Packaging plants and small press shops still stack cartons and feed presses by hand, a few hundred lifts an hour. They want a floor-standing four-axis palletizing robot arm that picks from a conveyor or press and sets down on a pallet, with its tool always facing down. Integrators buy the arm from a catalogue and fit their own gripper, so it must drop onto their pedestals and work from a separate control cabinet. Cardboard dust, oil mist and splashes are normal. Lines to the tool must not snag on cartons. After a shutdown the arm must restart without being set up again.

The maker is a mid-sized machinery firm with CNC machining, sheet metal, welding, painting and assembly. It buys mouldings, castings, forgings, extrusions, ground parts, electronics and drives from regional suppliers.

| Need | Target or limit |
|---|---|
| Payload, gripper included | 8 kg |
| Reach, waist axis to tool axis | 1492 mm |
| Tool face height above the foot | 0.1 to 1.1 m |
| Waist turn | at least ±150° |
| Speed: waist, shoulder, elbow / tool | at least 140°/s / 300°/s |
| Tool face level | within 0.3° |
| Repeatability | ±0.2 mm |
| Mass, for a workshop crane | at most 170 kg |
| Supply | 3 × 380 V, 3.5 kW |
| Protection | IP54 |
| Position kept without power | 4 weeks |
| Axis limits | ISO 10218-1 |
| Pedestal | four M16 on a 270 mm square |
| Tool face | ISO 9409-1-50-4-M6 |
| At the tool | 24 V, 2 A, signals, air at 6 bar |
| Volume | 300 a year |
| Factory cost without cabinet | about €7,000 |

## Design

**What 8 kg at full stretch asks**

The reach splits into 155 mm from waist to shoulder, 707 mm from the lower arm, 538 mm of forearm and 92 mm from wrist pivot to tool axis. The lower arm is 710 mm long, but the shoulder stops at 85°, and 710 × sin 85° = 707 mm. The worst static case is the arm stretched out level. I estimate 6 kg for the wrist, 15 kg for the forearm with its drive, 4 kg for a levelling linkage and 17 kg for the lower arm. The shoulder then holds (14 × 1.245 + 19 × 0.85 + 17 × 0.35) × 9.81 = 388 N m. About the waist, the inertia is 14 × 1.48² + 19 × 1.0² + 17 × 0.5² = 54 kg m².

**Keeping the tool level without a fifth motor**

A motor at the wrist pivot could hold the tool level. A drive for the 12.6 N m needed there (14 kg × 9.81 × 0.092 m) weighs about 3 kg at 1.24 m, much the same load on the shoulder as a 4 kg linkage closer in. But it needs another reducer, brake, servo drive and set of cables, and the cost aim rules it out.

Two rods and a bell crank do the job. The rear rod copies the lower arm and the upper rod copies the forearm. The crank's arms are 190 and 138 mm. With the forearm 15° above level, the upper rod is 33° off its dead centre, so it carries 12.6 / (0.138 × sin 33°) = 168 N. A 16 mm steel tube with a 3 mm wall is ample, as it buckles at about 11 kN over 710 mm; its size comes from the M12 rod ends. Each rod has a 1.75 and a 1.25 mm pitch thread. One turn changes its length by 0.5 mm. At the upper rod, with the forearm level, that tilts the tool by 0.5 / (138 × sin 48°) rad, or 0.28°.

**Where the elbow drive sits**

Putting the elbow drive down at the shoulder, with a push rod, would take 7.4 kg off the elbow and 51 N m off the shoulder. But the elbow turns 170° against the lower arm, and a push-rod parallelogram has only 180° between dead centres. At each end a 150 mm lever would have 13 mm of effective arm left. The drive therefore sits on the elbow axis, and on the estimated masses the shoulder stays within its rating without a balancer, though only by 6 %.

**Four drives and what they have in hand**

| Axis | Static need | Rated / peak | Motor |
|---|---|---|---|
| Waist | none | 412 / 1029 N m | 2 kW |
| Shoulder | 388 N m | 412 / 1029 N m | 1.5 kW |
| Elbow | about 100 N m | 230 / 612 N m | 0.75 kW |
| Tool | none | 25 / 56 N m | 0.4 kW |

Waist and shoulder share one size of cycloidal reducer, 121 to 1, so the four axes need only three types of an expensive part. Its main bearings take 1660 N m. At rest, the stretched arm and the shoulder drive tip the waist with under 600 N m. The shoulder's peak torque adds 1029 − 388 = 641 N m, and the arm's thrust 155 mm off the waist axis about 100 N m. That makes some 1340 N m, so no separate slewing ring is needed. At peak torque the waist gains 1029 / 54 = 19 rad/s² and reaches 175°/s in about 0.16 s. The shoulder brake holds 12 × 121 = 1452 N m. The tool axis uses a 50 to 1 strain wave unit, whose crossed roller bearing carries the flange directly.

**Castings that carry it**

At 300 a year, die-casting tools for parts this large don't pay, and weldments would need many pieces and stress relief before boring. Sand castings give hollow sections and bosses in one piece. They ask for draft, here mostly 1.5°, cores that can be supported, and flat faces for milling.

- The base is grey iron. It doesn't move, so its weight costs the drives nothing.
- The turntable and lower arm are ductile iron. At its waist the lower arm is 78 × 49 mm with 6 mm walls. The full 1029 N m there gives about 40 MPa, and the waist's peak torque about as much again. Notched ductile iron endures some 120 MPa, so stiffness decides. Aluminium would save some 10 kg but flex about 2.4 times as much.
- The forearm, crank and wrist are A356. Each kilogram at 0.85 m costs the shoulder 8 N m, and only 24 N m are spare.

Flat covers and the conduit's bracket are laser-cut sheet. Shafts and caps are turned, and the rods are sawn from tube. None of these needs a dedicated mould.

**Lines through the joints**

The waist motor stands on the waist axis, so cables can't pass through its reducer. A hollow drive with an offset motor would free the centre, at a higher price. Instead, a 36 mm energy chain runs round a pedestal inside the base drum, in a sheet trough with guide walls at radii of 97 and 140 mm. A shelf carries its upper run.

From the turntable, two trunk cables and an air tube cross the shoulder in a 24 mm conduit, climb inside the hollow lower arm, and cross the elbow in a second conduit to a junction box. Tool signals and air come out there. The conduits cross close to the joint axes; their bend radii, estimated at 85 mm or more, still need a cycling test. There is no valve on the arm, so the gripper carries its own.

**Running out of travel**

Waist, shoulder and elbow each have an 18 mm pin of S355 steel in a polyurethane sleeve, met half a degree past the controller's limit. The sleeve takes a slow overrun. At full speed the pin bends at about 440 N m, and 46° of bend absorbs 440 × 0.80 = 350 J, my estimate for the waist with its rotor. The pin is then replaced.

The forearm's slope gets no hard stop, because one would load the light linkage. A safety switch watches a vane on the crank instead.

**Sealing and memory**

Reducer input seals run at up to π × 0.035 × 3530/60 = 6.5 m/s beside warm motors, so they are FKM. Static gaskets are nitrile. A lithium cell on a hatch in the rear plate keeps the encoders counting.

**Assembly and service**

Reducers and motors go into the turntable on the bench. The trough and harness go into the open base, the turntable is lowered over them, and the waist carrier is bolted from below. Lower arm, forearm, crank, wrist and rods follow, then the covers. The harness arrives with its plugs fitted, so conduits, clamps and most grommets are split. Each reducer can be regreased through plugs or a nipple. The folded arm hangs from two M12 eyebolts.

**Check against the brief**

- Payload: to be confirmed by weighing lower arm, forearm and wrist, with the lines added to the wrist. On estimated masses the static torque suffices, with the load's centre on the tool axis, but the shoulder has only 6 % in hand at full stretch.
- Reach: met, with 155 + 707 + 538 + 92 = 1492 mm at the shoulder's 85°. A 535 mm forearm would make the links add up to 1492 mm, but reach only 1489 mm, so forearm and upper rod are 3 mm longer than that.
- Tool height: met, from below foot level to 1.22 m, though not at every radius. The shoulder is 465 mm up and the tool face 97 mm below the wrist pivot, so a forearm only 3° above level still gives 465 + 710 + 538 × sin 3° − 97 = 1106 mm.
- Waist turn: met, ±165°.
- Speeds: met by rating, at 175, 165, 155 and 330°/s. The first three motors then exceed their rated 3000 rpm, up to 3530, but 140°/s takes only 140 / 6 × 121 = 2823 rpm. At 300 lifts an hour each has 12 s. A 150° turn there and back takes 2 s of that, so this pace is met too.
- Level and repeatability: level missed at the widest tolerances, otherwise both to be tested. The pin holes of crank and wrist are held only to ISO 2768-m, ±0.3 mm on about 100 mm. If the upper rod is set with the forearm level, a height difference of 0.6 mm tilts the tool by 0.6 / (138 × cos 48°) rad, or 0.37°, once the forearm points straight down. The rear rod's share comes on top, so the linkage's holes first need closer position tolerances.
- Mass: met by estimate, about 150 kg, so the first arm gets weighed.
- Supply: to be tested. The motors' ratings add up to 4.65 kW, so 3.5 kW relies on the axes not peaking together. The separate cabinet plugs into two sockets on the rear plate.
- IP54: to be tested. Hand-sealed box corners and glued grommet slits are the places to watch.
- Memory: met by calculation. Four encoders at 0.1 mA use 0.27 Ah in four weeks; an AA lithium cell holds about 2 Ah.
- Axis limits: missed for the forearm's slope at full speed, otherwise to be assessed by running 8 kg at full speed into each stop. The slope switch covers jogging speed; from full speed the controller's own limit is the protection. The switch must therefore trip early enough to stop shoulder and elbow, both at full speed, before the linkage's dead centre. The stopping angle has to be worked out and tested, and may cost some working slope, but 3° above level must stay for the tool height. After a full-speed hit at the shoulder, the rod bracket and rear rod need inspection.
- Pedestal and tool face: met, with 18 mm anchor holes on the 270 mm square and the ISO pattern.
- Tool supply: missed. The 8-pole socket carries 24 V at 2 A and the union takes a 6 mm air tube, but both sit at the elbow. The integrator clips the last lines along the outside of the forearm, where they can still snag. Both lines must run on beside the tool motor's leads to a socket and union on the wrist; the bend of the wider sleeve this needs has to be worked out.
- Volume: met by the choice of processes; no piece needs a high-volume tool.
- Cost: not costed; a priced parts list has to be set against the €7,000. The linkage, the shared reducer, the coaxial waist motor and the sand castings serve it.

**What comes next**

The model that follows doesn't have these changes yet. All three hold up its release, the first for safety.

1. Settle the full-speed slope stop with the cabinet's designer.
2. Bring power, signals and air to the wrist.
3. Give the linkage's pin holes closer position tolerances.

design.py (build123d, millimetres) builds the pieces and their assembly, and ends with product, the parts list, where each made piece names the folder of its shop programs. Its other words: bodies: what moves as one, the first standing still; joins: how the copies of a body hold; joints: a tree, each at 0 in the pose drawn; after: joints that move first; flexible: thin and springy; loops: pins that close a linkage; couples: gears, screws, belts and cables; cables: drawn only; order: each copy with the way it comes from, and how far; show: about six seconds of the product at work; stands: false if it is held, hung or bolted down; mounted: what a wall, door or bench holds; in_place: wound, tied or threaded where it sits; yearly: how many are made in a year; spec: the ratings, loads, sizes and flows of such a product; turn: leaves its place by turning; drives: what moves each axis; tools: tool points with their payload; unit: two parts of one bought reducer or screw; tolerances: datums, sizes and fits that matter, by piece. Part 1 of 5:

FILE: design.py
"""Four-axis palletizing robot arm, 8 kg. The arm reaches toward -x; its motors point to -y, its tie rods lie on the +y side."""
import math
from bisect import bisect
from functools import cache
from itertools import accumulate
from typing import NamedTuple

from build123d import *


UP, DOWN, NEAR, FAR, REAR, FRONT = (0, 0, 1), (0, 0, -1), (0, -1, 0), (0, 1, 0), (1, 0, 0), (-1, 0, 0)
PITCH = {3: 0.5, 4: 0.7, 5: 0.8, 6: 1, 8: 1.25, 10: 1.5, 12: 1.75}  # ISO 261, coarse
CLEAR = {3: 3.4, 4: 4.5, 5: 5.5, 6: 6.6, 8: 9, 10: 11}  # ISO 273, medium
TAP_DRILL = {(3, 0.5): 2.5, (4, 0.7): 3.3, (5, 0.8): 4.2, (6, 1): 5, (8, 1.25): 6.8, (8, 1): 7, (10, 1.5): 8.5, (10, 1): 9, (12, 1.75): 10.2, (12, 1.25): 10.8}
CAP_HEAD = {3: (5.5, 2.5), 4: (7, 3), 5: (8.5, 4), 6: (10, 5), 8: (13, 6), 10: (16, 8)}  # ISO 4762: head, key


class Holes(NamedTuple):
    """A pattern of holes: their mouths, the way out of the metal, diameter and depth."""
    points: list
    out: tuple
    d: float
    depth: float
    kind: str = "drill"  # or tap, ream, counterbore
    through: bool = False
    fine: float = 0

    @property
    def pitch(self):
        return self.fine or PITCH[self.d]

    @property
    def drill_depth(self):
        return self.depth + math.ceil(self.d * 0.45) if self.kind == "tap" and not self.through else self.depth

    @property
    def drill_d(self):
        return TAP_DRILL[self.d, self.pitch] if self.kind == "tap" else round(self.d - (0.2 if self.d < 13 else 0.5), 1) if self.kind == "ream" else self.d

    def from_behind(self):
        """Through holes, seen from their other end."""
        return self._replace(points=[tuple(Vector(p) - Vector(self.out) * self.depth) for p in self.points], out=tuple(-v for v in self.out))

    def seats(self, lift=0):
        return [Plane(origin=Vector(p) + Vector(self.out) * lift, z_dir=self.out).location for p in self.points]

    def threads(self):
        return [{"male": False, "d": self.d, "pitch": self.pitch, "from": list(p), "to": list(Vector(p) - Vector(self.out) * self.depth)} for p in self.points]


def polar(r, angle):
    return r * math.cos(math.radians(angle)), r * math.sin(math.radians(angle))


def ring_of(pcd, count, start=0, about=(0, 0)):
    return [(about[0] + a, about[1] + b) for a, b in (polar(pcd / 2, start + 360 * k / count) for k in range(count))]


def corners(a, b, about=(0, 0)):
    return [(about[0] + i * a / 2, about[1] + j * b / 2) for i, j in ((1, 1), (-1, 1), (-1, -1), (1, -1))]


def at_x(x, points):
    return [(x, y, z) for y, z in points]


def at_y(y, points):
    return [(x, y, z) for x, z in points]


def at_z(z, points):
    return [(x, y, z) for x, y in points]


# ---------------------------------------------------------------- axes and linkage
SHOULDER = (-155, 465)  # x, z of J2
LOWER_ARM, FOREARM, WRIST_REACH, FLANGE_DROP = 710, 538, 92, 97  # at the shoulder's 85 degrees the lower arm reaches 707, which makes 1492 from waist to tool
WAIST_RANGE, SHOULDER_RANGE, ELBOW_RANGE, FLANGE_RANGE = (-165, 165), (-40, 85), (-70, 100), (-360, 360)
SLOPE_RANGE = (-90, 15)  # the forearm against the level, which is elbow minus shoulder; the upper rod's dead centre lies at +48
REAR_ARM, FRONT_ARM = polar(190, 24), polar(138, 180 - 48)  # the crank's arms, which bracket and horn repeat
REAR_ROD_Y, UPPER_ROD_Y = 119, 85
ELBOW = (SHOULDER[0], SHOULDER[1] + LOWER_ARM)
PIVOT = (ELBOW[0] - FOREARM, ELBOW[1])
DRAFT, BLEND = 1.5, 2
SHEET, PLATE = 1.9, 4.76  # 14 gauge and 3/16 inch
GASKET_T, GASKET_FITTED = 1.5, 1.2  # squeezed by a fifth
LEAD_IN, EDGE_BREAK = 0.5, 0.3  # the second comes off the open cut edges that a chamfer mill reaches, and is not drawn
PLAY = 0.02  # comes off a spigot's diameter
DOWEL_PRESS, DOWEL_PLAY = 0.03, 0.04  # a dowel's hole is so much smaller where it is pressed in, and larger where it is bonded


def lean(length, draft=DRAFT):
    return length * math.tan(math.radians(draft))


def drafted(out, away):
    """The true normal of a cast face that looks toward out, and leans in on its way from the parting."""
    return tuple((Vector(out) + Vector(away) * lean(1)).normalized())


# ---------------------------------------------------------------- bought drives
class Cycloidal(NamedTuple):
    """A two-stage cycloidal reducer. Heights count from the carrier's output face toward the motor."""
    flange_d: float
    body_d: float
    carrier_d: float
    seat: float
    case_pcd: float
    case_screw: int
    carrier_pcd: float
    carrier_screw: int
    dowel_r: float
    crank_r: float
    hub_d: float
    seal_d: float
    motor_at: float

    @property
    def case_points(self):
        return ring_of(self.case_pcd, 16, 11.25)

    @property
    def carrier_points(self):
        return [polar(self.carrier_pcd / 2, post + side) for post in POST_ANGLES for side in (-26, 0, 26)]

    @property
    def carrier_holes(self):
        return Holes(at_z(0, self.carrier_points), DOWN, self.carrier_screw, 1.5 * self.carrier_screw, "tap")


class Servo(NamedTuple):
    """An AC servo motor with brake and encoder. Heights count from the flange's face; the shaft points down."""
    frame: float
    waist: float  # across the body's cut corners
    shield: float  # the same on flange and end shield
    pcd: float
    screw: int
    pilot_d: float
    pilot_h: float
    flange_t: float
    shaft_d: float
    shaft_l: float
    key: float
    body_l: float
    cap_d: float
    cap_l: float
    stator_d: float
    rotor_d: float
    stack: float
    bearing_d: float
    socket_d: float

    @property
    def points(self):
        return ring_of(self.pcd, 4, 45)


class Clamp(NamedTuple):
    """A split block that two screws draw shut on a conduit, and hold against turning."""
    bore: float
    across: float
    along: float
    high: float
    pitch: float
    screw: int

    def points(self, at, heading):
        return ring_of(self.pitch, 2, heading + 90, at)


RATIO, WAVE_RATIO, RING_PINS = 121, 50, 40
POST_ANGLES, CRANK_ANGLES = (30, 150, 270), (90, 210, 330)
CASE_LIP, CASE_FLANGE, CASE_PILOT, CARRIER_RECESS = 6, 16, 14, 4
CARRIER_DOWEL, FLANGE_DOWEL, TABLE_DOWEL = (6, 16), (4, 10), (8, 20)
BOND_DEPTH = 1.5  # diameters; a reducer's dowel is bonded in with anaerobic retaining compound, since a press would load its bearings
SLOT_W, SLOT_TRAVEL, SLOT_DEPTH = 6.15, 2, 9  # a carrier's dowel stands in a radial slot, so that it clocks the joint and leaves the centring to the pilot
SIZE_42 = Cycloidal(159, 130, 112, 36, 145, 6, 82, 10, 46, 30, 35, 52, 113)  # J1 and J2
SIZE_25 = Cycloidal(133, 110, 94, 34, 122, 5, 68, 8, 39, 25.5, 30, 47, 119)  # J3
J1_MOTOR = Servo(130, 130, 160, 145, 8, 110, 6, 12, 22, 40, 6, 178, 62, 62, 118, 72, 70, 47, 23)
J2_MOTOR = J1_MOTOR._replace(body_l=108, cap_l=50, stack=34)
J3_MOTOR = Servo(80, 96, 104, 90, 6, 70, 3, 10, 19, 35, 6, 136, 70, 18, 72, 42, 60, 42, 12)
J4_MOTOR = Servo(60, 62, 80, 70, 5, 50, 3, 8, 14, 30, 5, 160, 56, 26, 54, 30, 60, 32, 12)
WAVE_FLANGE_D, WAVE_FLANGE_T, WAVE_PILOT_D, WAVE_PCD, WAVE_BODY_D = 95, 8, 72, 85, 74  # size 20 strain wave unit
WAVE_OUTPUT_D, WAVE_OUTPUT_Z, WAVE_OUTPUT_PCD, WAVE_PLUG_Z = 62, -42, 46, -5
CORD, GROOVE_W, GROOVE_DEPTH, FACE_RING_D = 2, 2.8, 1.5, 50  # O-rings
MARK_D, MARK_ABOVE = 3, 0.5  # a zero mark, which is drilled from just over the cast skin
SEAL_W, PLUG_SPOT_D, SPOT_DEPTH = 7, 19.05, 2  # lip seals, and spot faces for plugs and screws
STOP_D, STOP_PLAY, STOP_AF, STOP_HEAD, STOP_FREE, STOP_SEAT, STOP_TAIL = 18, 0.1, 19, 6, 40, 30, 14
STOP_R, STOP_SLEEVE, SLEEVE_TIGHT = 15, 39, 0.5
LUG_W, OVERRUN = 22, 0.5  # the stops touch so many degrees past the controller's limits
LIFT_THREAD, LIFT_PLUG, LIFT_PAD_W = 12, 12, 36  # for two DIN 580 eyebolts; plugs shut them in service
CONDUIT_D, CLIP_T, CLIP_W, CLIP_SCREW = 24, 2.5, 15, 6  # the conduits over shoulder and elbow, and the P-clips
CONDUIT_CLAMP = Clamp(CONDUIT_D, 50, 30, 36, 33, CLIP_SCREW)  # DIN 3015-1, group 3
SLEEVE_CLAMP = Clamp(16, 34, 14, 22, 24, 4)  # for the J4 leads' sleeve over the wrist's pivot
CHAIN_D, CHAIN_R, CHAIN_ENDS_AT, CHAIN_BEND_AT = 36, 119, 50, 145  # the waist's energy chain: its size, its circle, and the angles of its ends and its bend
CHAIN_FOOT_LIFT, CHAIN_HEAD_DROP, CHAIN_SCREWS_X = 26, 42, (-16, -32)  # its two end pieces: from their seats to its axis, and their screws
GROMMET_HOLE, GROMMET_L, GROMMET_FLANGE, GROMMET_TIGHT = 32, 7, (3, 2), 0.8  # hole, length, flange's rim and thickness, oversize
EARTH_SCREW = 4
EYE_D, EYE_W, BALL_D, BALL_W, EYE_STUD, EYE_THREAD, EYE_ENGAGED = 32, 12, 22.23, 16, 54, 33, 21  # ISO 12240-4 rod end, M12
ROD_D, ROD_WALL = 16, 3
ROD_PITCHES = (1.75, 1.25)  # a turn of the tube between its two rod ends sets its length by 0.5, which levels the flange
RELIEF_W, PIN_NECK = 3, 7.8  # the relief of an M10 thread
PIN_D, PIN_SHANK, PIN_THREAD, PIN_AF, PIN_HEAD, PIN_SEAT, PIN_BOSS = 12, 23, 17, 17, 7, 8, 28


def pin_holes(point, out, through=True):
    """The fitted seat and the thread that take a rod pin."""
    return Holes([point], out, 10, PIN_BOSS, "tap", through), Holes([point], out, PIN_D, PIN_SEAT, "counterbore")


def stop_holes(point, out, through=0):
    """The thread and the seat that take a stop pin; through is the length of its boss, if the thread comes out."""
    return Holes([point], out, 10, through or STOP_SEAT + STOP_TAIL + 3, "tap", bool(through)), Holes([point], out, STOP_D, STOP_SEAT, "counterbore")


def stop_thread(holes):
    """A stop pin's thread begins at the floor of its seat."""
    tap, seat = holes
    return tap._replace(points=seat.from_behind().points, depth=tap.depth - seat.depth).threads()


def dowel_holes(points, out, size):
    return Holes(points, out, size[0] - DOWEL_PRESS, size[1] / 2, "ream")


def bonded_hole(point, size):
    """The hole for a dowel in a reducer's output face."""
    return Holes([point], DOWN, size[0] + DOWEL_PLAY, BOND_DEPTH * size[0])


def stand_out(size):
    """How far a bonded dowel stands out of that face."""
    return size[1] - BOND_DEPTH * size[0]


def chain_end(z, out):
    """The seat of an end piece; its x points into the chain."""
    return Plane(origin=(*polar(CHAIN_R, CHAIN_ENDS_AT), z), x_dir=(*polar(1, CHAIN_ENDS_AT + 90), 0), z_dir=out).location


def chain_taps(z, out, depth):
    return Holes([tuple((chain_end(z, out) * Pos(x, 0)).position) for x in CHAIN_SCREWS_X], out, 6, depth, "tap", True)


def plug_hole(point, out, depth):
    return Holes([point], out, 10, depth, "tap", True, 1)  # DIN 908 M10x1


def flush_plug_hole(point, out, depth):
    return Holes([point], out, 8, depth, "tap", True, 1)  # DIN 906 M8x1


def zero_mark(point, out):
    """A dimple. Two of them, one on each side of a joint, stand in line at its zero."""
    return Holes([tuple(Vector(point) + Vector(out) * MARK_ABOVE)], out, MARK_D, 2)


def lug_angles(pin_r, pin_angle, travel):
    """Where two lugs stand that meet a stop pin just past the ends of its travel."""
    beyond = math.degrees(math.asin((STOP_R + LUG_W / 2) / pin_r)) + OVERRUN
    return pin_angle + travel[0] - beyond, pin_angle + travel[1] + beyond


# ---------------------------------------------------------------- base
FOOT, FOOT_R, FOOT_T, ANCHOR_SQUARE = 320, 35, 20, 270
DRUM_R, DRUM_TOP_R, DRUM_TOP, DRUM_WALL = 158, 153.5, 260, 10
RIB_T, RIB_OFFSET, RIB_REACH, RIB_TOP = 11, 31, 188, 125
BOX_END, BOX_W, BOX_TOP, BOX_WALL, BOX_RIM = 230, 214, 210, 10, 20
BOX_MID = (FOOT_T + BOX_TOP) / 2
BOX_OPENING = (164, 144)
J1_Z, WEB_42, WEB_25 = 247, 17, 14  # the J1 carrier's face; the webs that carriers are bolted to
PEDESTAL_R, PEDESTAL_TOP_R, PEDESTAL_WALL = 99, 69, 12
PEDESTAL_TOP, PEDESTAL_ROOF = J1_Z + CARRIER_RECESS, J1_Z - WEB_42
J1_BOSS_D, J1_BOSS_L = 56, 46
J1_STOP = stop_holes((172, 0, DRUM_TOP - STOP_FREE - STOP_HEAD), UP, J1_BOSS_L)
WAIST_SEAL_R, WAIST_SEAL_W, WAIST_SEAL_DEPTH = 148.5, 4, 2.5  # the dust seal's groove in the drum's rim
ANCHOR_HOLES = Holes(at_z(0, corners(ANCHOR_SQUARE, ANCHOR_SQUARE)), DOWN, 18, FOOT_T, through=True)
FOOT_DOWELS = Holes(at_z(0, [(-148, 80), (-148, -80)]), DOWN, 12, 12, "ream")
PEDESTAL_HOLES = Holes(at_z(J1_Z, SIZE_42.carrier_points), UP, CLEAR[10], WEB_42, through=True)
PEDESTAL_SEATS = Holes(at_z(PEDESTAL_ROOF - SPOT_DEPTH, [(0, 0), *SIZE_42.carrier_points]), DOWN, 18, SPOT_DEPTH, "counterbore")
J1_INLET = plug_hole((0, 0, J1_Z), UP, WEB_42)  # for grease, which a tube brings from the foot's far edge
GREASE_NIPPLE = Holes([(0, FOOT / 2, FOOT_T / 2)], FAR, 10, 16, "tap", fine=1)
GREASE_WAY = Holes(GREASE_NIPPLE.points, FAR, GREASE_NIPPLE.drill_d, FOOT / 2 - PEDESTAL_R + PEDESTAL_WALL, through=True)  # for that tube, under the chain's floor
CHAIN_FOOT_TAPS = chain_taps(FOOT_T, UP, FOOT_T)
EARTH_BOSS_D, BASE_EARTH = 26, Holes([(BOX_END - 10, 12 - BOX_OPENING[0] / 2, BOX_MID - BOX_OPENING[1] / 2 + 12)], REAR, EARTH_SCREW, BOX_RIM - 10, "tap", True)  # in a corner of the opening
BASE_MARK = zero_mark((0, DRUM_TOP_R, DRUM_TOP - 5), FAR)
REAR_POINTS = [(y, BOX_MID + z) for y, z in ((92, 82), (0, 82), (-92, 82), (-92, 0), (-92, -82), (0, -82), (92, -82), (92, 0))]
REAR_TAPS = Holes(at_x(BOX_END, REAR_POINTS), REAR, 5, 10, "tap")

# ---------------------------------------------------------------- the waist chain's trough: origin on the drum's floor
TROUGH_R, TROUGH_FLOOR_R, TROUGH_H, LINER_FOOT = (CHAIN_R - 22, CHAIN_R + 21), 106, 220, 42  # the two faces that guide the chain; the inner wall ends over the pedestal's flank
TROUGH_NOTCH, SEAM_GAP = (46, 165), 0.2  # half angle and height of the way to the rear box
SHELF_TOP, SHELF_MIDDLE, SHELF_HALF = 178, -11, 63  # it carries the upper run wherever the bend never comes
RAMP_W, RAMP_L, RAMP_ANGLE, RAMP_ROOT, DRIVER_D = 38, 16, 20, 5, 12  # a tongue at each of its ends leads the links on
TROUGH_POINTS, TROUGH_SINK_D = [polar(CHAIN_R + 5, angle) for angle in (105, 180, 255)], 13.5
TROUGH_TAPS = Holes(at_z(FOOT_T, TROUGH_POINTS), UP, 6, FOOT_T, "tap", True)
TROUGH_HOLES = Holes(at_z(PLATE, TROUGH_POINTS), UP, CLEAR[6], PLATE, through=True)
CHAIN_FOOT_POINTS = [point[:2] for point in CHAIN_FOOT_TAPS.points]

# ---------------------------------------------------------------- turntable
DISC_R, DISC_BOTTOM, DISC_RIM, DISC_CROWN, DISC_SEAT = 158, 262, 275, 279, 274
BOSS_R, BOSS_TOP = 86, J1_Z + SIZE_42.motor_at
CARRIER_Y, HOUSING_END = 51, 44  # the J2 and J3 carriers' faces, and the rims of their housings
HOUSING_R, HOUSING_BACK, MOTOR_SQUARE = 87, -28, 137
J2_MOTOR_Y, J3_MOTOR_Y = CARRIER_Y - SIZE_42.motor_at, CARRIER_Y - SIZE_25.motor_at
COLUMN = [(-146, 270), (-67, 270), (-67, 450), (-200, 420), (-146, 335, 120)]
COLUMN_HALF, COLUMN_WEB = 42, 7
COLUMN_POCKET = [(-138, 292, 12), (-92, 292, 12), (-92, 348, 12), (-135, 377, 8), (-158, 366, 8), (-138, 335, 30)]
COLUMN_CABLE_WAY = Holes([(-115, COLUMN_WEB, 322)], FAR, 38, 2 * COLUMN_WEB, through=True)  # one J2 plug passes it beside the other's cable
COLUMN_GROMMET_RIM, COLUMN_SPOT_D = 1.5, 42
J2_PIN_R, J2_PIN_ANGLE = 104, 305  # the shoulder's stop pin stands in the column's far face
J2_STOP = stop_holes(*at_y(COLUMN_HALF, ring_of(2 * J2_PIN_R, 1, J2_PIN_ANGLE, SHOULDER)), FAR)
DOG_X, DOG_T, DOG_W, DOG_H, DOG_CORNER, TAB_T = -170, 20, 56, 22, 1, 14
DOG_POINTS = [(DOG_X, 17), (DOG_X, -17)]
CABLE_SLOT_X, CABLE_SLOT, CABLE_SLOT_R = 116, (32, 76), 10
HOOD_R, HOOD_ANGLE, HOOD_H, HOOD_WALL = (93, 156), 26, 60, 5
HOOD_POINTS = [polar(145, 21), polar(145, -21)]
BRACKET_FOOT_X, BRACKET_FOOT_Y, BRACKET_FOOT_H = (-22, 62), (92, 124), 24
BRACKET_SCREW_POINTS, BRACKET_DOWEL_POINTS = [(-8, 108), (48, 108)], [(9, 108), (31, 108)]
J1_CASE_TAPS = Holes(at_z(J1_Z + SIZE_42.seat, SIZE_42.case_points), DOWN, 6, 12, "tap")
J2_CASE_TAPS = Holes(at_y(CARRIER_Y - SIZE_42.seat, ring_of(SIZE_42.case_pcd, 16, 11.25, SHOULDER)), FAR, 6, 12, "tap")
J1_MOTOR_TAPS = Holes(at_z(BOSS_TOP, J1_MOTOR.points), UP, 8, 16, "tap")
J2_MOTOR_TAPS = Holes(at_y(J2_MOTOR_Y, ring_of(J2_MOTOR.pcd, 4, 45, SHOULDER)), NEAR, 8, 16, "tap")
J1_OUTLET = plug_hole((0, 2 - BOSS_R, J1_Z + 66), NEAR, 26)
J2_FILL_ANGLE = 150
J2_FILL = flush_plug_hole(*at_y(-9, ring_of(2 * HOUSING_R, 1, J2_FILL_ANGLE, SHOULDER)), *at_y(0, [polar(1, J2_FILL_ANGLE)]), 28)
TABLE_LIFT_Y, TABLE_LIFT_SEAT, TABLE_PAD_TOP, LIFT_SEAT_D = -45, 82, 85, 32  # the eyebolt stands on a pad, so that its eye turns clear of the shoulder housing
TABLE_LIFT = Holes([(SHOULDER[0], TABLE_LIFT_Y, SHOULDER[1] + TABLE_LIFT_SEAT)], UP, LIFT_THREAD, 24, "tap")
TABLE_CLIP_TAP = Holes([(78, -89, DISC_CROWN - 1.5)], UP, 5, 7, "tap")  # for the user's hose clip
CHAIN_HEAD_TAPS = chain_taps(DISC_BOTTOM, DOWN, DISC_CROWN - DISC_BOTTOM)
DOG_TAPS = Holes(at_z(DISC_BOTTOM, DOG_POINTS), DOWN, 8, TAB_T, "tap", True)
DOG_DOWEL_HOLE = Holes([(DOG_X, 0, DISC_BOTTOM)], DOWN, TABLE_DOWEL[0], TAB_T, "ream", True)
HOOD_TAPS = Holes(at_z(DISC_SEAT, HOOD_POINTS), UP, 6, DISC_SEAT - DISC_BOTTOM, "tap", True)
TOOLING_HOLES = Holes(at_z(DISC_BOTTOM, [(139, 14), (139, -14)]), DOWN, 6.8, DISC_SEAT - DISC_BOTTOM, through=True)  # they hold the casting on the mill, and lie under the hood
TABLE_MARKS = [zero_mark((0, DISC_R, DISC_BOTTOM + 4), FAR), zero_mark((SHOULDER[0] - HOUSING_R + 1, HOUSING_END - 5, SHOULDER[1]), FRONT)]
BRACKET_HOLES = Holes(at_z(DISC_BOTTOM, BRACKET_SCREW_POINTS), DOWN, CLEAR[10], DISC_SEAT - DISC_BOTTOM, through=True)
BRACKET_DOWEL_HOLES = Holes(at_z(DISC_BOTTOM, BRACKET_DOWEL_POINTS), DOWN, TABLE_DOWEL[0], DISC_SEAT - DISC_BOTTOM, "ream", True)

# ---------------------------------------------------------------- rod bracket, cable hood, stop dog
BRACKET_EYE = (SHOULDER[0] + REAR_ARM[0], SHOULDER[1] + REAR_ARM[1])
BRACKET_FACE, BRACKET_PARTING, BRACKET_T, BRACKET_EYE_D, BOSS_D = REAR_ROD_Y - BALL_W / 2, 100, 16, 30, 34
BRACKET_TAPS = Holes(at_z(DISC_SEAT, BRACKET_SCREW_POINTS), DOWN, 10, 16, "tap")
BRACKET_DOWELS = dowel_holes(at_z(DISC_SEAT, BRACKET_DOWEL_POINTS), DOWN, TABLE_DOWEL)
BRACKET_PIN = pin_holes((BRACKET_EYE[0], BRACKET_FACE, BRACKET_EYE[1]), FAR)
SMALL_BOSS_D = 18  # under a clip or an earth terminal
BRACKET_CLIP_TAPS = Holes(at_y(BRACKET_FACE, [(20, 379), (20, 332)]), FAR, CLIP_SCREW, 10, "tap")  # for the shoulder's conduit and the J2 cables
BRACKET_EARTH = Holes([(20, BRACKET_FACE, 410)], FAR, EARTH_SCREW, 9, "tap")
HOOD_FOOT = DISC_SEAT + GASKET_FITTED
HOOD_TOP, HOOD_BOSS_D = HOOD_FOOT + HOOD_H, 18.5
HOOD_NOTCH_R, HOOD_NOTCH, GROMMET_T, SLIT = 123, (27, 51), 5, 0.15  # where the harness leaves the hood
LANES = [(129, (9, 10, 9)), (117, (6, 6, 8, 6))]  # radius, and the cables of the power and the signal lane from the lowest up
LANE_Z, LANE_PITCH = DISC_SEAT + 10, 12
HOOD_HOLES = Holes(at_z(HOOD_TOP, HOOD_POINTS), UP, CLEAR[6], HOOD_H, through=True)
HOOD_SINKS = Holes(at_z(HOOD_TOP, HOOD_POINTS), UP, 11, 7, "counterbore")
HOOD_VENT = flush_plug_hole((*polar(126, -HOOD_ANGLE), HOOD_FOOT + 33), (*polar(1, -HOOD_ANGLE - 90), 0), HOOD_WALL + 2)  # the base breathes through it
DOG_HOLES = Holes(at_z(0, [(0, y) for _, y in DOG_POINTS]), UP, CLEAR[8], DOG_H, through=True)
DOG_DOWEL = dowel_holes([(0, 0, 0)], UP, TABLE_DOWEL)

# ---------------------------------------------------------------- lower arm: origin on J2
ARM_FACE, ARM_PARTING, ARM_WALL = CARRIER_Y - CARRIER_RECESS, 90, 6
ARM_ROWS = [(0, 78, 72, 101), (50, 71, 70, 108), (100, 60, 68, 115), (160, 51, 68, 118), (260, 43, 69, 119), (380, 39, 70, 119),
            (480, 40, 70, 119), (580, 44, 68, 117), (650, 52, 66, 111), (LOWER_ARM, 56, 66, 103)]  # height, half width, near and far face
ARM_ROOM, ARM_FULLNESS, CORE_NECK_D = (96, 632), 6, 24  # a neck to the head's room carries the end of the long core
HUB_R, HUB_BACK, HUB_LID_R, HUB_LID_Y, HUB_MOUTH_R, HUB_ROOM_R = 86, 103, 66, 110, 54, 74
HEAD_R, HEAD_BACK, HEAD_BORE, HEAD_BORE_DEPTH = 64, 107, 92, 6
WINDOWS_Z, WINDOW, WINDOW_PAD, WINDOW_PAD_H, WINDOW_Y, WINDOW_SCREWS = (200, 375), (34, 76), (58, 116), 16, 122, (38, 94)
WINDOW_HOLE, WINDOW_HOLE_R = (30, 44), 12  # a plug goes through the cover's hole
ARM_CLAMPS, CLIP_SPACERS = [((0, 120), 75), ((0, 456), 65)], (20, 40)  # place and heading of the shoulder's and the elbow's conduit clamp, and their spacers
J2_LUG_R, J2_LUG_Y = 110, (62, 100)
J3_PIN_R, J3_PIN_ANGLE, J3_LUG_R, J3_BOSS_D, J3_BOSS_Y = 92, 300, 100, 42, (64, 109)
J3_PIN_AT, = ring_of(2 * J3_PIN_R, 1, J3_PIN_ANGLE, (0, LOWER_ARM))
J3_STOP = stop_holes(*at_y(J3_BOSS_Y[0], [J3_PIN_AT]), NEAR, J3_BOSS_Y[1] - J3_BOSS_Y[0] + 4)
LIFT_PAD_TOP, LIFT_PAD_Y, ARM_LIFT_Y = HEAD_R + 2, (56, 96), 75  # an eyebolt's seat on the head
HEAD_ROOM_R = 44
ARM_LIFT = Holes([(0, ARM_LIFT_Y, LOWER_ARM + LIFT_PAD_TOP - lean(ARM_PARTING - ARM_LIFT_Y))], drafted(UP, NEAR), LIFT_THREAD, LIFT_PAD_TOP - HEAD_ROOM_R + 1, "tap", True)
ARM_EARTH = Holes([(-18, WINDOW_Y, 96)], FAR, EARTH_SCREW, 9, "tap")
ARM_CARRIERS = [(reducer, Plane(origin=(0, CARRIER_Y, z), x_dir=REAR, z_dir=NEAR).location) for reducer, z in ((SIZE_42, 0), (SIZE_25, LOWER_ARM))]  # J2's and J3's, and their places
ARM_MARKS = [zero_mark((1 - HUB_R, ARM_FACE + 5, 0), FRONT), zero_mark((HEAD_R - 1, ARM_FACE + 5, LOWER_ARM), REAR)]
HUB_HOLES = Holes(at_y(CARRIER_Y, SIZE_42.carrier_points), NEAR, CLEAR[10], WEB_42, through=True)
HEAD_HOLES = Holes(at_y(CARRIER_Y, [(x, LOWER_ARM + z) for x, z in SIZE_25.carrier_points]), NEAR, CLEAR[8], WEB_25, through=True)
J2_DRAIN = plug_hole((0, CARRIER_Y, 0), NEAR, WEB_42)
HUB_LID_POINTS, STUB_POINTS = ring_of(120, 4, 45), ring_of(104, 6)
HUB_LID_TAPS = Holes(at_y(HUB_LID_Y, HUB_LID_POINTS), FAR, 4, 8, "tap")
STUB_TAPS = Holes(at_y(HEAD_BACK, [(x, LOWER_ARM + z) for x, z in STUB_POINTS]), FAR, 6, 14, "tap")
WINDOW_TAPS = Holes(at_y(WINDOW_Y, [p for z in WINDOWS_Z for p in corners(*WINDOW_SCREWS, (0, z))]), FAR, 4, 13, "tap", True)
ARM_CLAMP_TAPS = Holes(at_y(WINDOW_Y, [point for clamp in ARM_CLAMPS for point in CONDUIT_CLAMP.points(*clamp)]), FAR, CONDUIT_CLAMP.screw, 15, "tap", True)  # in bosses of their own

# ---------------------------------------------------------------- forearm and its motor adapter: origin on J3
ELBOW_R, ELBOW_BACK, BEAM_HALF, BEAM_WEB = 74, -26, 24, 4
BEAM_TIP, BEAM_ROOT, BEAM_ROOT_X, BEAM_FLARE = 24, 45, -140, (-36, 62)  # half heights
RECESS_ROOT, RECESS_TIP = (-130, 34), (-478, 15.5)  # x and radius of the long recess's ends
BARREL_R, BARREL_HALF, PIVOT_D = 28, 32, 17
JUNCTION_X, JUNCTION_Z, JUNCTION_DEPTH = (-33, 52), (94, 258), 60 + SHEET  # the box over the elbow
PAD_BACK, PAD_SCREW_Z = -14, 84
PAD_GAP = 2.5  # the pad's top stays as cast, so the box hangs clear of it on its plate
PAD_TOP = JUNCTION_Z[0] - PAD_GAP
PAD_POINTS = [(JUNCTION_X[0] + 15, PAD_SCREW_Z), (JUNCTION_X[1] - 15, PAD_SCREW_Z)]
CHANNEL_X = (-140, -307)  # the cable channel's cover
TONGUE_ROOT, TONGUE_ANGLE, TONGUE_L, TONGUE_CLAMP = CHANNEL_X[1] - 8, 25, 67, 59  # it ends in a tongue that rises outward, and carries the sleeve's clamp
ADAPTER_T, ADAPTER_SQUARE, ADAPTER_CORNER, ADAPTER_SPIGOT, ADAPTER_ROOM_D, ADAPTER_POINTS = 16, 90, 12, 9, 60, ring_of(128, 16, 11.25)


def beam_edge(x):
    return BEAM_TIP + (BEAM_ROOT - BEAM_TIP) * (x + FOREARM) / (BEAM_ROOT_X + FOREARM)


CHANNEL_POINTS = [(x, side * (beam_edge(x) - 6)) for x in (CHANNEL_X[0] - 10, sum(CHANNEL_X) / 2, CHANNEL_X[1] + 10) for side in (1, -1)]
J3_CASE_TAPS = Holes(at_y(CARRIER_Y - SIZE_25.seat, SIZE_25.case_points), FAR, 5, 13, "tap")
ADAPTER_TAPS = Holes(at_y(ELBOW_BACK, ADAPTER_POINTS), NEAR, 6, 13, "tap")
PAD_TAPS = Holes(at_y(HOUSING_END, PAD_POINTS), FAR, 6, 15, "tap")
CHANNEL_TAPS = Holes(at_y(BEAM_HALF, CHANNEL_POINTS), FAR, 4, 10, "tap")
CLIP_TAPS = Holes([(x, 0, beam_edge(x) + 0.5) for x in (-224, -352)], UP, 5, 7, "tap")  # for the user's hose clips
HUB_CLIP_Y = -12  # the J3 leads are held on the hub's back, clear of the stop pin's path
HUB_CLIP_TAP = Holes([(ELBOW_R + 1 + lean(HUB_CLIP_Y), HUB_CLIP_Y, 0)], drafted(REAR, NEAR), CLIP_SCREW, 10, "tap")
J3_DRAIN = flush_plug_hole((0, -7, -ELBOW_R - 1), DOWN, ELBOW_R + 2 - SIZE_25.body_d / 2)  # at the bottom of the gears' room
FOREARM_MARK = zero_mark((ELBOW_R, HOUSING_END - 5, 0), REAR)
ADAPTER_H = ELBOW_BACK - J3_MOTOR_Y
ADAPTER_HOLES = Holes(at_z(ADAPTER_T, ADAPTER_POINTS), UP, CLEAR[6], ADAPTER_T, through=True)
ADAPTER_SINKS = Holes(at_z(ADAPTER_T, ADAPTER_POINTS), UP, 11, 7, "counterbore")
J3_MOTOR_TAPS = Holes(at_z(ADAPTER_H, J3_MOTOR.points), UP, 6, 13, "tap")
J3_FILL = plug_hole((ADAPTER_SQUARE / 2, 0, ADAPTER_T + 7.5), REAR, 16)

# ---------------------------------------------------------------- bell crank: origin on J3
CRANK_PARTING, CRANK_HALF, CRANK_HUB_R, CRANK_HUB_Y = 139, 8, 34, (117, 149)
CRANK_BEARING, CRANK_SHOULDER_Y, CRANK_LIP_D = (25, 47, 12), 123, 42  # 6005
CRANK_BAR, CRANK_WINDOW = 17, [(-76, 94, 5), (-25, 28, 3), (2, 29, 14), (130, 73, 3)]
CRANK_CAP_POINTS = [polar(28.5, angle) for angle in (45, 135, 225, 300)]  # one is out of step, so that the slope's vane fits one way only
CRANK_FRONT_PIN = pin_holes((FRONT_ARM[0], UPPER_ROD_Y + BALL_W / 2, FRONT_ARM[1]), NEAR, False)
CRANK_REAR_PIN = pin_holes((REAR_ARM[0], REAR_ROD_Y + BALL_W / 2, REAR_ARM[1]), NEAR)
CRANK_CAP_TAPS = Holes(at_y(CRANK_HUB_Y[1], CRANK_CAP_POINTS), FAR, 4, 10, "tap")
STUB_FLANGE_D, STUB_FLANGE_T, STUB_SPIGOT, STUB_COLLAR_D = 116, 8, 4, 31
STUB_SHOULDER = CRANK_SHOULDER_Y - HEAD_BACK
STUB_END = STUB_SHOULDER + 2 * CRANK_BEARING[2] - 1
STUB_HOLES = Holes(at_z(STUB_FLANGE_T, STUB_POINTS), UP, CLEAR[6], STUB_FLANGE_T, through=True)
STUB_THREAD, STUB_RELIEF, STUB_NUT = (20, 1, 12), (18.4, 2), (32, 9.6)  # thread with pitch and length, its relief, the bearing nut
CAP_GAP = 0.4  # the cap clamps the outer rings, and stands clear of the hub
CRANK_CAP_D, CRANK_CAP_T, CRANK_CAP_DOME, CRANK_CAP_ROOM = 66, 10, (42, 15), (36, 12)
CRANK_CAP_SPIGOT = CRANK_HUB_Y[1] + CAP_GAP - CRANK_SHOULDER_Y - 2 * CRANK_BEARING[2]
CAP_SIDE_POINTS = [(x, -z) for x, z in CRANK_CAP_POINTS]  # as seen from the far side
CRANK_CAP_HOLES = Holes(at_z(CRANK_CAP_T, CAP_SIDE_POINTS), UP, CLEAR[4], CRANK_CAP_T, through=True)
# The slope's limit: a safety switch on the forearm sees a steel vane on the crank for as long as the slope is in its range. Nothing strikes, so the linkage takes no load
VANE_R, VANE_BEYOND, SWITCH_ANGLE = 62, 1.5, 70  # the vane ends so many degrees past the controller's limits
SWITCH, SWITCH_NOSE_R, SWITCH_SCREWS_R, SWITCH_SCREWS = (40, 26, 12), 46, 78, 16  # its active face lies 8 behind its nose
VANE_ANGLES = (SWITCH_ANGLE - SLOPE_RANGE[1] - VANE_BEYOND, SWITCH_ANGLE - SLOPE_RANGE[0] + VANE_BEYOND)

# ---------------------------------------------------------------- wrist: origin on its pivot
BOWL_R, BOWL_INNER_R, BOWL_BOTTOM, BOWL_FLOOR, BOWL_RIM = 58, 49.5, -39, 17, 23
BOWL_SLOPE = [(-70, BOWL_RIM), (-26, BOWL_RIM, 30), (46, 104), (70, 104)]  # y, z of the rim, which climbs to the horn
EAR_R, EAR_Y, EAR_FACE = 29, (35, 55), 53
HORN_FACE = UPPER_ROD_Y - BALL_W / 2
WAVE_SEAT = -29
PIVOT_BEARING, PIVOT_SHOULDER = (PIVOT_D, 35, 10), 38  # 6003
PIVOT_END = PIVOT_SHOULDER + PIVOT_BEARING[2]  # the shaft clamps inner rings, spacers and barrel into one stack, which ends here
PIVOT_HEAD, PIVOT_SHORT, PIVOT_WASHER = (19, 6), 1, (8.4, 21, 4)  # across flats and height; it ends short of its washer
PIVOT_TAP = Holes([(0, 0, PIVOT_END - PIVOT_SHORT)], UP, 8, 18, "tap")
SPACER_D, SPACER_NOSE = 34, (22.5, 1)  # its nose bears on the inner ring alone, and its rim shields the ear's bore
CAP_D, CAP_T, CAP_POINTS, CAP_DIMPLE = 54, 9, ring_of(44, 4, 45), (18, 2)
SHIM_T = 0.5  # under each cap; chosen on fitting, so that the caps seat on the ears and leave the bearings 0.02 of end play
CAP_SPIGOT = EAR_FACE - SHIM_T - PIVOT_END
CAP_HOLES = Holes(at_z(CAP_T, CAP_POINTS), UP, CLEAR[4], CAP_T, through=True)
EAR_TAPS = [Holes(at_y(side * EAR_FACE, CAP_POINTS), (0, side, 0), 4, 10, "tap") for side in (1, -1)]
J4_MOTOR_TAPS = Holes(at_z(BOWL_FLOOR, ring_of(J4_MOTOR.pcd, 4, 45, (-WRIST_REACH, 0))), UP, 5, 10, "tap")  # the motor's flange is set in liquid gasket
WAVE_TAPS = Holes(at_z(WAVE_SEAT, ring_of(WAVE_PCD, 8, 22.5, (-WRIST_REACH, 0))), DOWN, 4, 10, "tap")
J4_FILL = flush_plug_hole((-WRIST_REACH - BOWL_R, 0, -17), FRONT, BOWL_R - J4_MOTOR.pilot_d / 2 + 1)  # at J4's zero the flange's pin hole lies under it
J4_SEAL_Z, J4_ROOM_D, J4_SIDE = (5, 5 + SEAL_W), 54, 120  # the input seal's seat, the grease room under it, and the side of the outlet and the drain
J4_OUTLET = flush_plug_hole(*at_z(0, ring_of(2 * BOWL_R, 1, J4_SIDE, (-WRIST_REACH, 0))), (*polar(1, J4_SIDE), 0), BOWL_R - J4_ROOM_D / 2 + 1)
BOWL_DRAIN = Holes(at_z(BOWL_FLOOR + 3.2, ring_of(2 * BOWL_R, 1, J4_SIDE, (-WRIST_REACH, 0))), J4_OUTLET.out, 6, 12, through=True)  # splash water leaves the bowl here
SLEEVE_PAD_AT, SLEEVE_PAD, SLEEVE_PAD_Y, SLEEVE_PAD_STOCK = (-40, 0), (17, 38), 67, 2.5  # on the far ear; it holds the sleeve clear of the cap's screws
SLEEVE_TAPS = Holes(at_y(SLEEVE_PAD_Y, SLEEVE_CLAMP.points(SLEEVE_PAD_AT, 180)), FAR, SLEEVE_CLAMP.screw, 10, "tap")
HORN_PIN = pin_holes((FRONT_ARM[0], HORN_FACE, FRONT_ARM[1]), FAR)
WAVE_OUTPUT_TAPS = Holes(at_z(WAVE_OUTPUT_Z, ring_of(WAVE_OUTPUT_PCD, 8, 22.5)), DOWN, 4, 10, "tap")

# ---------------------------------------------------------------- tool flange: origin on its face, which follows ISO 9409-1-50-4-M6
FLANGE_D, FLANGE_T, FLANGE_SKIRT = 80, FLANGE_DROP + WAVE_SEAT + WAVE_OUTPUT_Z, 2
FLANGE_RING_D = 18  # the O-ring round the wave unit's centre hole
ISO_SPIGOT, ISO_RECESS, ISO_PCD = (63, 6), (31.5, 6), 50
TOOL_TAPS = Holes(at_z(0, ring_of(ISO_PCD, 4, 45)), DOWN, 6, 12, "tap")
TOOL_DOWEL = Holes([(-ISO_PCD / 2, 0, 0)], DOWN, 6, 8, "ream")
FLANGE_DOWEL_HOLE = Holes(TOOL_DOWEL.points, DOWN, 4.2, FLANGE_T, through=True)  # in line with it; the wave unit's dowel clocks the flange, with room to leave the centring to the register
FLANGE_HOLES = Holes(at_z(0, ring_of(WAVE_OUTPUT_PCD, 8, 22.5)), DOWN, CLEAR[4], FLANGE_T, through=True)
FLANGE_SINKS = FLANGE_HOLES._replace(d=8, depth=FLANGE_T - 12, kind="counterbore", through=False)

# ---------------------------------------------------------------- rear plate: x along +y, y up, origin amid its inner face
REAR_PLATE = (202, 182)
REAR_PLATE_POINTS = [(y, z - BOX_MID) for y, z in REAR_POINTS]
POWER_SOCKET, SIGNAL_SOCKET = ((0, -48), 130), ((25, 2), 83)  # place and screw pitch of the 24B and 10B housings
SOCKET_ROWS, SOCKET_CUT, SOCKET_FOOT = 32, (22, 35), 4
AIR_INLET, UNION_D, EARTH_POINT = (-45, 2), 14, (-70, -14)
HATCH, HATCH_AT, HATCH_OPENING, HATCH_SCREWS = (160, 50), (0, 51), (128, 38), (144, 30)  # the battery board comes out on it
BOARD, BOARD_CORNER, BOARD_T, BOARD_STANDOFF, STANDOFF_D = (124, 34), 2, 1.6, 10, 4.2
BOARD_POINTS, BOARD_PLUG = corners(BOARD[0] - 9, BOARD[1] - 9), (-38, -9)
CELL_X, HOLDER_PEG_D, HOLDER_PEGS = -3, 2.64, [(2.75, 6), (49.23, -6)]  # Keystone 2460 holder: its plus pin, and its pegs from there
HATCH_TAPS = Holes(at_z(PLATE, corners(*HATCH_SCREWS, HATCH_AT)), UP, 4, PLATE, "tap", True)
SOCKET_TAPS = Holes(at_z(PLATE, [p for at, pitch in (POWER_SOCKET, SIGNAL_SOCKET) for p in corners(pitch, SOCKET_ROWS, at)]), UP, 4, PLATE, "tap", True)
REAR_EARTH = Holes(at_z(PLATE, [EARTH_POINT]), UP, EARTH_SCREW, PLATE, through=True)  # for a clinch stud
STANDOFF_HOLES = Holes(at_z(PLATE, BOARD_POINTS), UP, STANDOFF_D, PLATE, through=True)

# ---------------------------------------------------------------- junction box, in the forearm's x and z
BEND_R, CORNER_GAP = 2, 0.3
JUNCTION_POSTS = [(11, 249), (-22, 105), (41, 105)]
TRUNK_SOCKETS, TRUNK_SOCKET_D, TRUNK_UNION, JUNCTION_OUTLET = [(33, 172), (33, 204)], 23, (33, 232), (-12, 228)  # power and signal, air, and the leads' grommet
CLIP_POSTS, CLIP_POST = [(100, 154), (68, 164)], (13, 110)  # two pillars on the plate's ear hold the conduit's bracket beyond the crank
ELBOW_CLAMP = ((-50, 81), 110)  # place and heading of the clamp on it; the conduit crosses the elbow near its axis
CONDUIT_BRACKET = [(112, 142, 8), (108, 166, 8), (58, 178, 8), (52, 118, 15), (-32, 106, 10), (-82, 88, 4), (-70, 55, 4), (-14, 76, 30), (52, 54, 8)]
ELBOW_CLAMP_TAPS = Holes(at_z(0, CONDUIT_CLAMP.points(*ELBOW_CLAMP)), DOWN, CONDUIT_CLAMP.screw, PLATE, "tap", True)
SWITCH_TAPS = Holes(at_z(0, ring_of(SWITCH_SCREWS, 2, SWITCH_ANGLE + 90, polar(SWITCH_SCREWS_R, SWITCH_ANGLE))), DOWN, 3, PLATE, "tap", True)
COMB_AT, COMB, COMB_SCREWS, COMB_PITCH, COMB_LIFT = (-5, 140), (50, 12, 12), 42, 8.5, 8.5  # holds four leads flat on the plate, clear of the crank's front pin
COMB_TAPS = Holes(at_z(0, [(COMB_AT[0] + side * COMB_SCREWS / 2, COMB_AT[1]) for side in (1, -1)]), DOWN, 4, PLATE, "tap", True)
JUNCTION_EARTH = Holes([(14, 108, PLATE)], UP, EARTH_SCREW, PLATE, through=True)  # for a clinch stud
JUNCTION_GASKET_W = 3.5
TOOL_SOCKET_Z, AIR_OUTLET_Z, FITTING_Y, VENT_AT, SOCKET_D, VENT_D = 190, 132, 12, (-19, 30), 16, 12


# ================================================================ sketches and features that several pieces use
BELOW, ABOVE = (Align.CENTER, Align.CENTER, Align.MAX), (Align.CENTER, Align.CENTER, Align.MIN)


def side_plane(y, x=0, z=0):
    """The plane at y whose own x and y are the arm's x and z."""
    return Plane(origin=(x, y, z), x_dir=(1, 0, 0), z_dir=NEAR)


def outline(points, plane=Plane.XY):
    """A polygon; a point's third number rounds that corner."""
    with BuildSketch() as sketch:
        Polygon(*[p[:2] for p in points], align=None)
        for p in points:
            if len(p) > 2:
                fillet(sketch.vertices().sort_by_distance((*p[:2], 0))[0], p[2])
    return sketch.sketch.moved(plane.location)


def rounded_rectangle(size, radius, plane):
    with BuildSketch(plane) as sketch:
        RectangleRounded(*size, radius)
    return sketch.sketch


def turned(points):
    """A solid of revolution about z, from its half section (radius, height)."""
    with BuildPart() as solid:
        revolve(outline(points, Plane.XZ), axis=Axis.Z)
    return solid.part


def turned_y(points, x=0, z=0):
    """The same about an axis along y, from (radius, y)."""
    return turned(points).moved(Plane(origin=(x, 0, z), x_dir=(0, 0, 1), z_dir=FAR).location)


def tube(inner_d, outer_d, z0, z1):
    return turned([(inner_d / 2, z0), (outer_d / 2, z0), (outer_d / 2, z1), (inner_d / 2, z1)])


def drawn(sketch, way, length, draft=DRAFT, edge=0):
    """A sketch drawn out from the parting with draft, its far edge rounded."""
    face = sketch.face()
    face = face if face.normal_at().dot(Vector(way)) > 0 else -face
    solid = Solid.extrude_taper(face, face.normal_at() * length, draft)
    return solid.fillet(edge, solid.faces().sort_by(Axis((0, 0, 0), way))[-1].edges()) if edge else solid


def boss_y(d, parting, y0, y1, point, edge=(0, 0)):
    """A round boss along y that is widest at the parting."""
    ends = [(d / 2 - lean(abs(y - parting)), y, *([r] if r else [])) for y, r in zip((y0, y1), edge)]
    return turned_y([(0, y0), ends[0], *([(d / 2, parting)] if y0 < parting < y1 else []), ends[1], (0, y1)], *point)

def blend(body, solid, radius):
    """Joins a solid to a casting that is being built, and fillets the seam."""
    add(solid)
    fillet(body.edges(Select.NEW), radius)


def lug(angle, reach, parting, *ends):
    """A stop lug on a hub's rim: its halves, from the parting to each of its ends."""
    half = LUG_W / 2
    sketch = outline([(reach - 32, -half), (reach, -half, 4), (reach, half, 4), (reach - 32, half)], side_plane(parting).rotated((0, -angle, 0)))
    return [drawn(sketch, FAR if y > parting else NEAR, abs(y - parting)) for y in ends]


def lift_pad(foot, top, plane):
    """The outline of an eyebolt's pad, on the parting."""
    half = LIFT_PAD_W / 2
    return outline([(-half, foot), (half, foot), (half, top, 3), (-half, top, 3)], plane)


def drill(*patterns):
    """Cuts hole patterns into the part that is being built."""
    for holes in patterns:
        with Locations(*holes.seats()):
            if holes.drill_depth > holes.depth:
                Cylinder(holes.drill_d / 2, holes.drill_depth, align=BELOW, mode=Mode.SUBTRACT)
            Cylinder(holes.d / 2, holes.depth, align=BELOW, mode=Mode.SUBTRACT)


def spot_face(holes, d=PLUG_SPOT_D):
    with Locations(*holes.seats()):
        Cylinder(d / 2, 10, align=ABOVE, mode=Mode.SUBTRACT)


def mouth(d, at, way):
    """Two points of a half section: a bore of diameter d that opens at that height, with its lead-in. way is +1 if it opens upward."""
    return [(d / 2, at - way * LEAD_IN), (d / 2 + LEAD_IN, at)][::way]


def arm_section(z, half, near, far):
    """The lower arm's outline at height z: a full oval whose halves lean in from the parting."""
    edges = []
    for high in (far - ARM_PARTING, near - ARM_PARTING):
        turns = [k * math.pi / 400 for k in range(401)]
        rise = [abs(math.sin(t)) ** (2 / ARM_FULLNESS) if 0 < k < 400 else 0 for k, t in enumerate(turns)]
        fine = [Vector((half - lean(abs(high)) * r) * math.copysign(abs(math.cos(t)) ** (2 / ARM_FULLNESS), math.cos(t)), ARM_PARTING + high * r, z) for t, r in zip(turns, rise)]
        run = [0, *accumulate((b - a).length for a, b in zip(fine, fine[1:]))]
        spots = [(bisect(run, s := run[-1] * k / 12) - 1, s) for k in range(1, 12)]
        points = [fine[0], *(fine[i] + (fine[i + 1] - fine[i]) * ((s - run[i]) / (run[i + 1] - run[i])) for i, s in spots), fine[-1]]
        ways = [Vector(-lean(abs(high)), way * high, 0).normalized() * (run[-1] / 12) for way in (1, -1)]
        edges.append(Edge.make_spline(points, ways, parameters=list(range(13)), scale=False))
    return Wire(edges)


def arm_row(z):
    """Half width, near and far face at any height, on a smooth curve through the rows."""
    k = min(bisect([row[0] for row in ARM_ROWS], z), len(ARM_ROWS) - 1)
    before, a, b, after = (ARM_ROWS[min(max(i, 0), len(ARM_ROWS) - 1)] for i in range(k - 2, k + 2))
    t, h = (z - a[0]) / (b[0] - a[0]), b[0] - a[0]
    return [(1 + 2 * t) * (1 - t) ** 2 * a[i] + t * (1 - t) ** 2 * h * (b[i] - before[i]) / (b[0] - before[0])
            + t * t * (3 - 2 * t) * b[i] + t * t * (t - 1) * h * (after[i] - a[i]) / (after[0] - a[0]) for i in (1, 2, 3)]


def arm_loft(z0, z1, wall=0):
    heights = [z0 + (z1 - z0) * k / 13 for k in range(14)]
    return Solid.make_loft([arm_section(z, half - wall, near + wall, far - wall) for z in heights for half, near, far in [arm_row(z)]])


# ================================================================ base
@cache
def base_body(stock=0):
    """The outside of the casting: foot, drum, ribs and rear box. It parts at the top of the foot; stock is left on the box's rear face."""
    parting = Plane.XY.offset(FOOT_T)
    with BuildPart() as body:
        add(turned([(0, FOOT_T), (DRUM_R, FOOT_T), (DRUM_TOP_R, DRUM_TOP), (0, DRUM_TOP)]))
        blend(body, drawn(outline([(80, -BOX_W / 2), (BOX_END + 6, -BOX_W / 2), (BOX_END + 6, BOX_W / 2), (80, BOX_W / 2)], parting), UP, BOX_TOP - FOOT_T, 1, 4), 3.5)
        add(drawn(rounded_rectangle((FOOT, FOOT), FOOT_R, parting), DOWN, FOOT_T))
        on_foot = body.edges().filter_by(Plane.XY).filter_by_position(Axis.Z, FOOT_T - 1, FOOT_T + 1)
        fillet(on_foot.filter_by(lambda edge: abs((edge @ 0.5).X) < DRUM_R + 1 and abs((edge @ 0.5).Y) < BOX_W / 2 + 5), BLEND - 0.1)
        if not stock:
            split(bisect_by=Plane.YZ.offset(BOX_END), keep=Keep.BOTTOM)
        with BuildPart(mode=Mode.PRIVATE) as rib:
            for z, reach, thick in ((FOOT_T, RIB_REACH, RIB_T), (RIB_TOP, DRUM_TOP_R - 4, RIB_T - 4)):
                with BuildSketch(Plane.XY.offset(z)):
                    with Locations(((reach + 135) / 2, 0)):
                        RectangleRounded(reach - 135, thick, 3)
            loft(ruled=True)
        with Locations(*[Rot(0, 0, 45 + 90 * k) * Pos(0, side * RIB_OFFSET, 0) for k in range(4) for side in (1, -1)]):
            add(rib.part)
        with Locations(J1_STOP[0].points[0]):
            Cone(J1_BOSS_D / 2 + 0.5, J1_BOSS_D / 2, 12, align=BELOW)
    return body.part


@cache
def base_room():
    """The ring-shaped room for the harness round the pedestal, and the rear box that opens into it."""
    with BuildPart() as room:
        add(turned([(PEDESTAL_R, FOOT_T, 6), (DRUM_R - DRUM_WALL, FOOT_T, 6), (DRUM_TOP_R - DRUM_WALL, DRUM_TOP), (0, DRUM_TOP), (0, PEDESTAL_TOP),
                    (PEDESTAL_TOP_R, PEDESTAL_TOP), (PEDESTAL_TOP_R + 1, PEDESTAL_ROOF, 20)]))
        extrude(rounded_rectangle((BOX_W - 2 * BOX_WALL - 6, BOX_TOP - FOOT_T - 2 * BOX_WALL), 8, Plane(origin=(BOX_END - BOX_RIM, 0, BOX_MID), x_dir=FAR, z_dir=FRONT)), amount=98)
        fillet(room.faces().sort_by(Axis.X)[-1].edges(), 4)
        extrude(rounded_rectangle(BOX_OPENING, 12, Plane(origin=(BOX_END, 0, BOX_MID), x_dir=FAR, z_dir=FRONT)), amount=BOX_RIM)
        with Locations(J1_STOP[0].seats(-J1_BOSS_L)[0]):
            Cone(J1_BOSS_D / 2 - 2, J1_BOSS_D / 2 - 1, J1_BOSS_L - 10, align=ABOVE, mode=Mode.SUBTRACT)
        with Locations(*BASE_EARTH.seats()):
            Cylinder(EARTH_BOSS_D / 2, BASE_EARTH.depth, align=BELOW, mode=Mode.SUBTRACT)
    return room.part


def pedestal_room():
    roof = PEDESTAL_ROOF - PEDESTAL_SEATS.depth
    return turned([(0, 0), (PEDESTAL_R - PEDESTAL_WALL + 4, 0), (PEDESTAL_TOP_R - PEDESTAL_WALL + 1, roof, 4), (0, roof)])


def slot_ends(reducer, place):
    """The centres of the two ends of the slot for a carrier's dowel, at its mouth."""
    return [(place * Pos(0, reducer.dowel_r + side * SLOT_TRAVEL / 2)).position for side in (-1, 1)]


def carrier_recess(reducer):
    """The pilot for a reducer's carrier and the slot for its dowel, in the reducer's own place."""
    with BuildPart() as recess:
        add(turned([(0, 0), (reducer.carrier_d / 2, 0), *mouth(reducer.carrier_d, CARRIER_RECESS, 1), (0, CARRIER_RECESS)]))
        with BuildSketch():
            with Locations((0, reducer.dowel_r)):
                SlotCenterToCenter(SLOT_TRAVEL, SLOT_W, rotation=90)
        extrude(amount=-SLOT_DEPTH)
        chamfer(recess.faces().filter_by(Plane.XY).sort_by(Axis.Z)[1].inner_wires().edges(), LEAD_IN)
    return recess.part


J1_AXIS = Pos(0, 0, J1_Z)


def make_base():
    with BuildPart() as base:
        add(base_body())
        add([base_room(), pedestal_room()], mode=Mode.SUBTRACT)
        add(carrier_recess(SIZE_42).moved(J1_AXIS), mode=Mode.SUBTRACT)
        add(tube(2 * WAIST_SEAL_R - WAIST_SEAL_W, 2 * WAIST_SEAL_R + WAIST_SEAL_W, DRUM_TOP - WAIST_SEAL_DEPTH, DRUM_TOP), mode=Mode.SUBTRACT)
        drill(ANCHOR_HOLES, FOOT_DOWELS, PEDESTAL_SEATS, PEDESTAL_HOLES, J1_INLET, GREASE_WAY, GREASE_NIPPLE, CHAIN_FOOT_TAPS, TROUGH_TAPS, *J1_STOP, REAR_TAPS, BASE_EARTH, BASE_MARK)
    return base.part


# ================================================================ the waist chain's trough: four sheets, stitch-welded by TIG and then plated
def wedge(start, end, reach=400):
    """The room between two angles about the origin."""
    return outline([(0, 0), *[polar(reach, start + (end - start) * k / 4) for k in range(5)]])


def make_trough_floor():
    with BuildPart() as floor:
        add(tube(2 * TROUGH_FLOOR_R, 2 * (TROUGH_R[1] + SHEET), 0, PLATE))
        with Locations(*TROUGH_HOLES.points):
            CounterSinkHole(TROUGH_HOLES.d / 2, TROUGH_SINK_D / 2, PLATE, 90)
        drill(Holes(at_z(PLATE, CHAIN_FOOT_POINTS), UP, CLEAR[6], PLATE))
    return floor.part


def make_trough_wall():
    """The outer wall; the harness comes in from the rear box through its notch."""
    with BuildPart() as wall:
        add(tube(2 * TROUGH_R[1], 2 * (TROUGH_R[1] + SHEET), PLATE, TROUGH_H))
        extrude(wedge(-TROUGH_NOTCH[0], TROUGH_NOTCH[0]), amount=TROUGH_NOTCH[1], mode=Mode.SUBTRACT)
    return wall.part


def make_trough_liner():
    """The inner wall, round the pedestal."""
    with BuildPart() as liner:
        add(tube(2 * (TROUGH_R[0] - SHEET), 2 * TROUGH_R[0], LINER_FOOT, TROUGH_H))
    return liner.part


RAMP_R = sum(TROUGH_R) / 2 - 1
RAMPS = [Plane(origin=(*polar(RAMP_R, SHELF_MIDDLE + side * SHELF_HALF), 0), x_dir=(*polar(1, SHELF_MIDDLE + side * (SHELF_HALF + 90)), 0)) for side in (1, -1)]


def shelf_sketch():
    """The shelf between its ramps, with two holes over the screws of the chain's foot."""
    with BuildSketch() as sketch:
        Circle(TROUGH_R[1] - SEAM_GAP)
        Circle(TROUGH_R[0] + SEAM_GAP, mode=Mode.SUBTRACT)
        add(wedge(SHELF_MIDDLE - SHELF_HALF, SHELF_MIDDLE + SHELF_HALF), mode=Mode.INTERSECT)
        with Locations(*CHAIN_FOOT_POINTS):
            Circle(DRIVER_D / 2, mode=Mode.SUBTRACT)
    return sketch.sketch
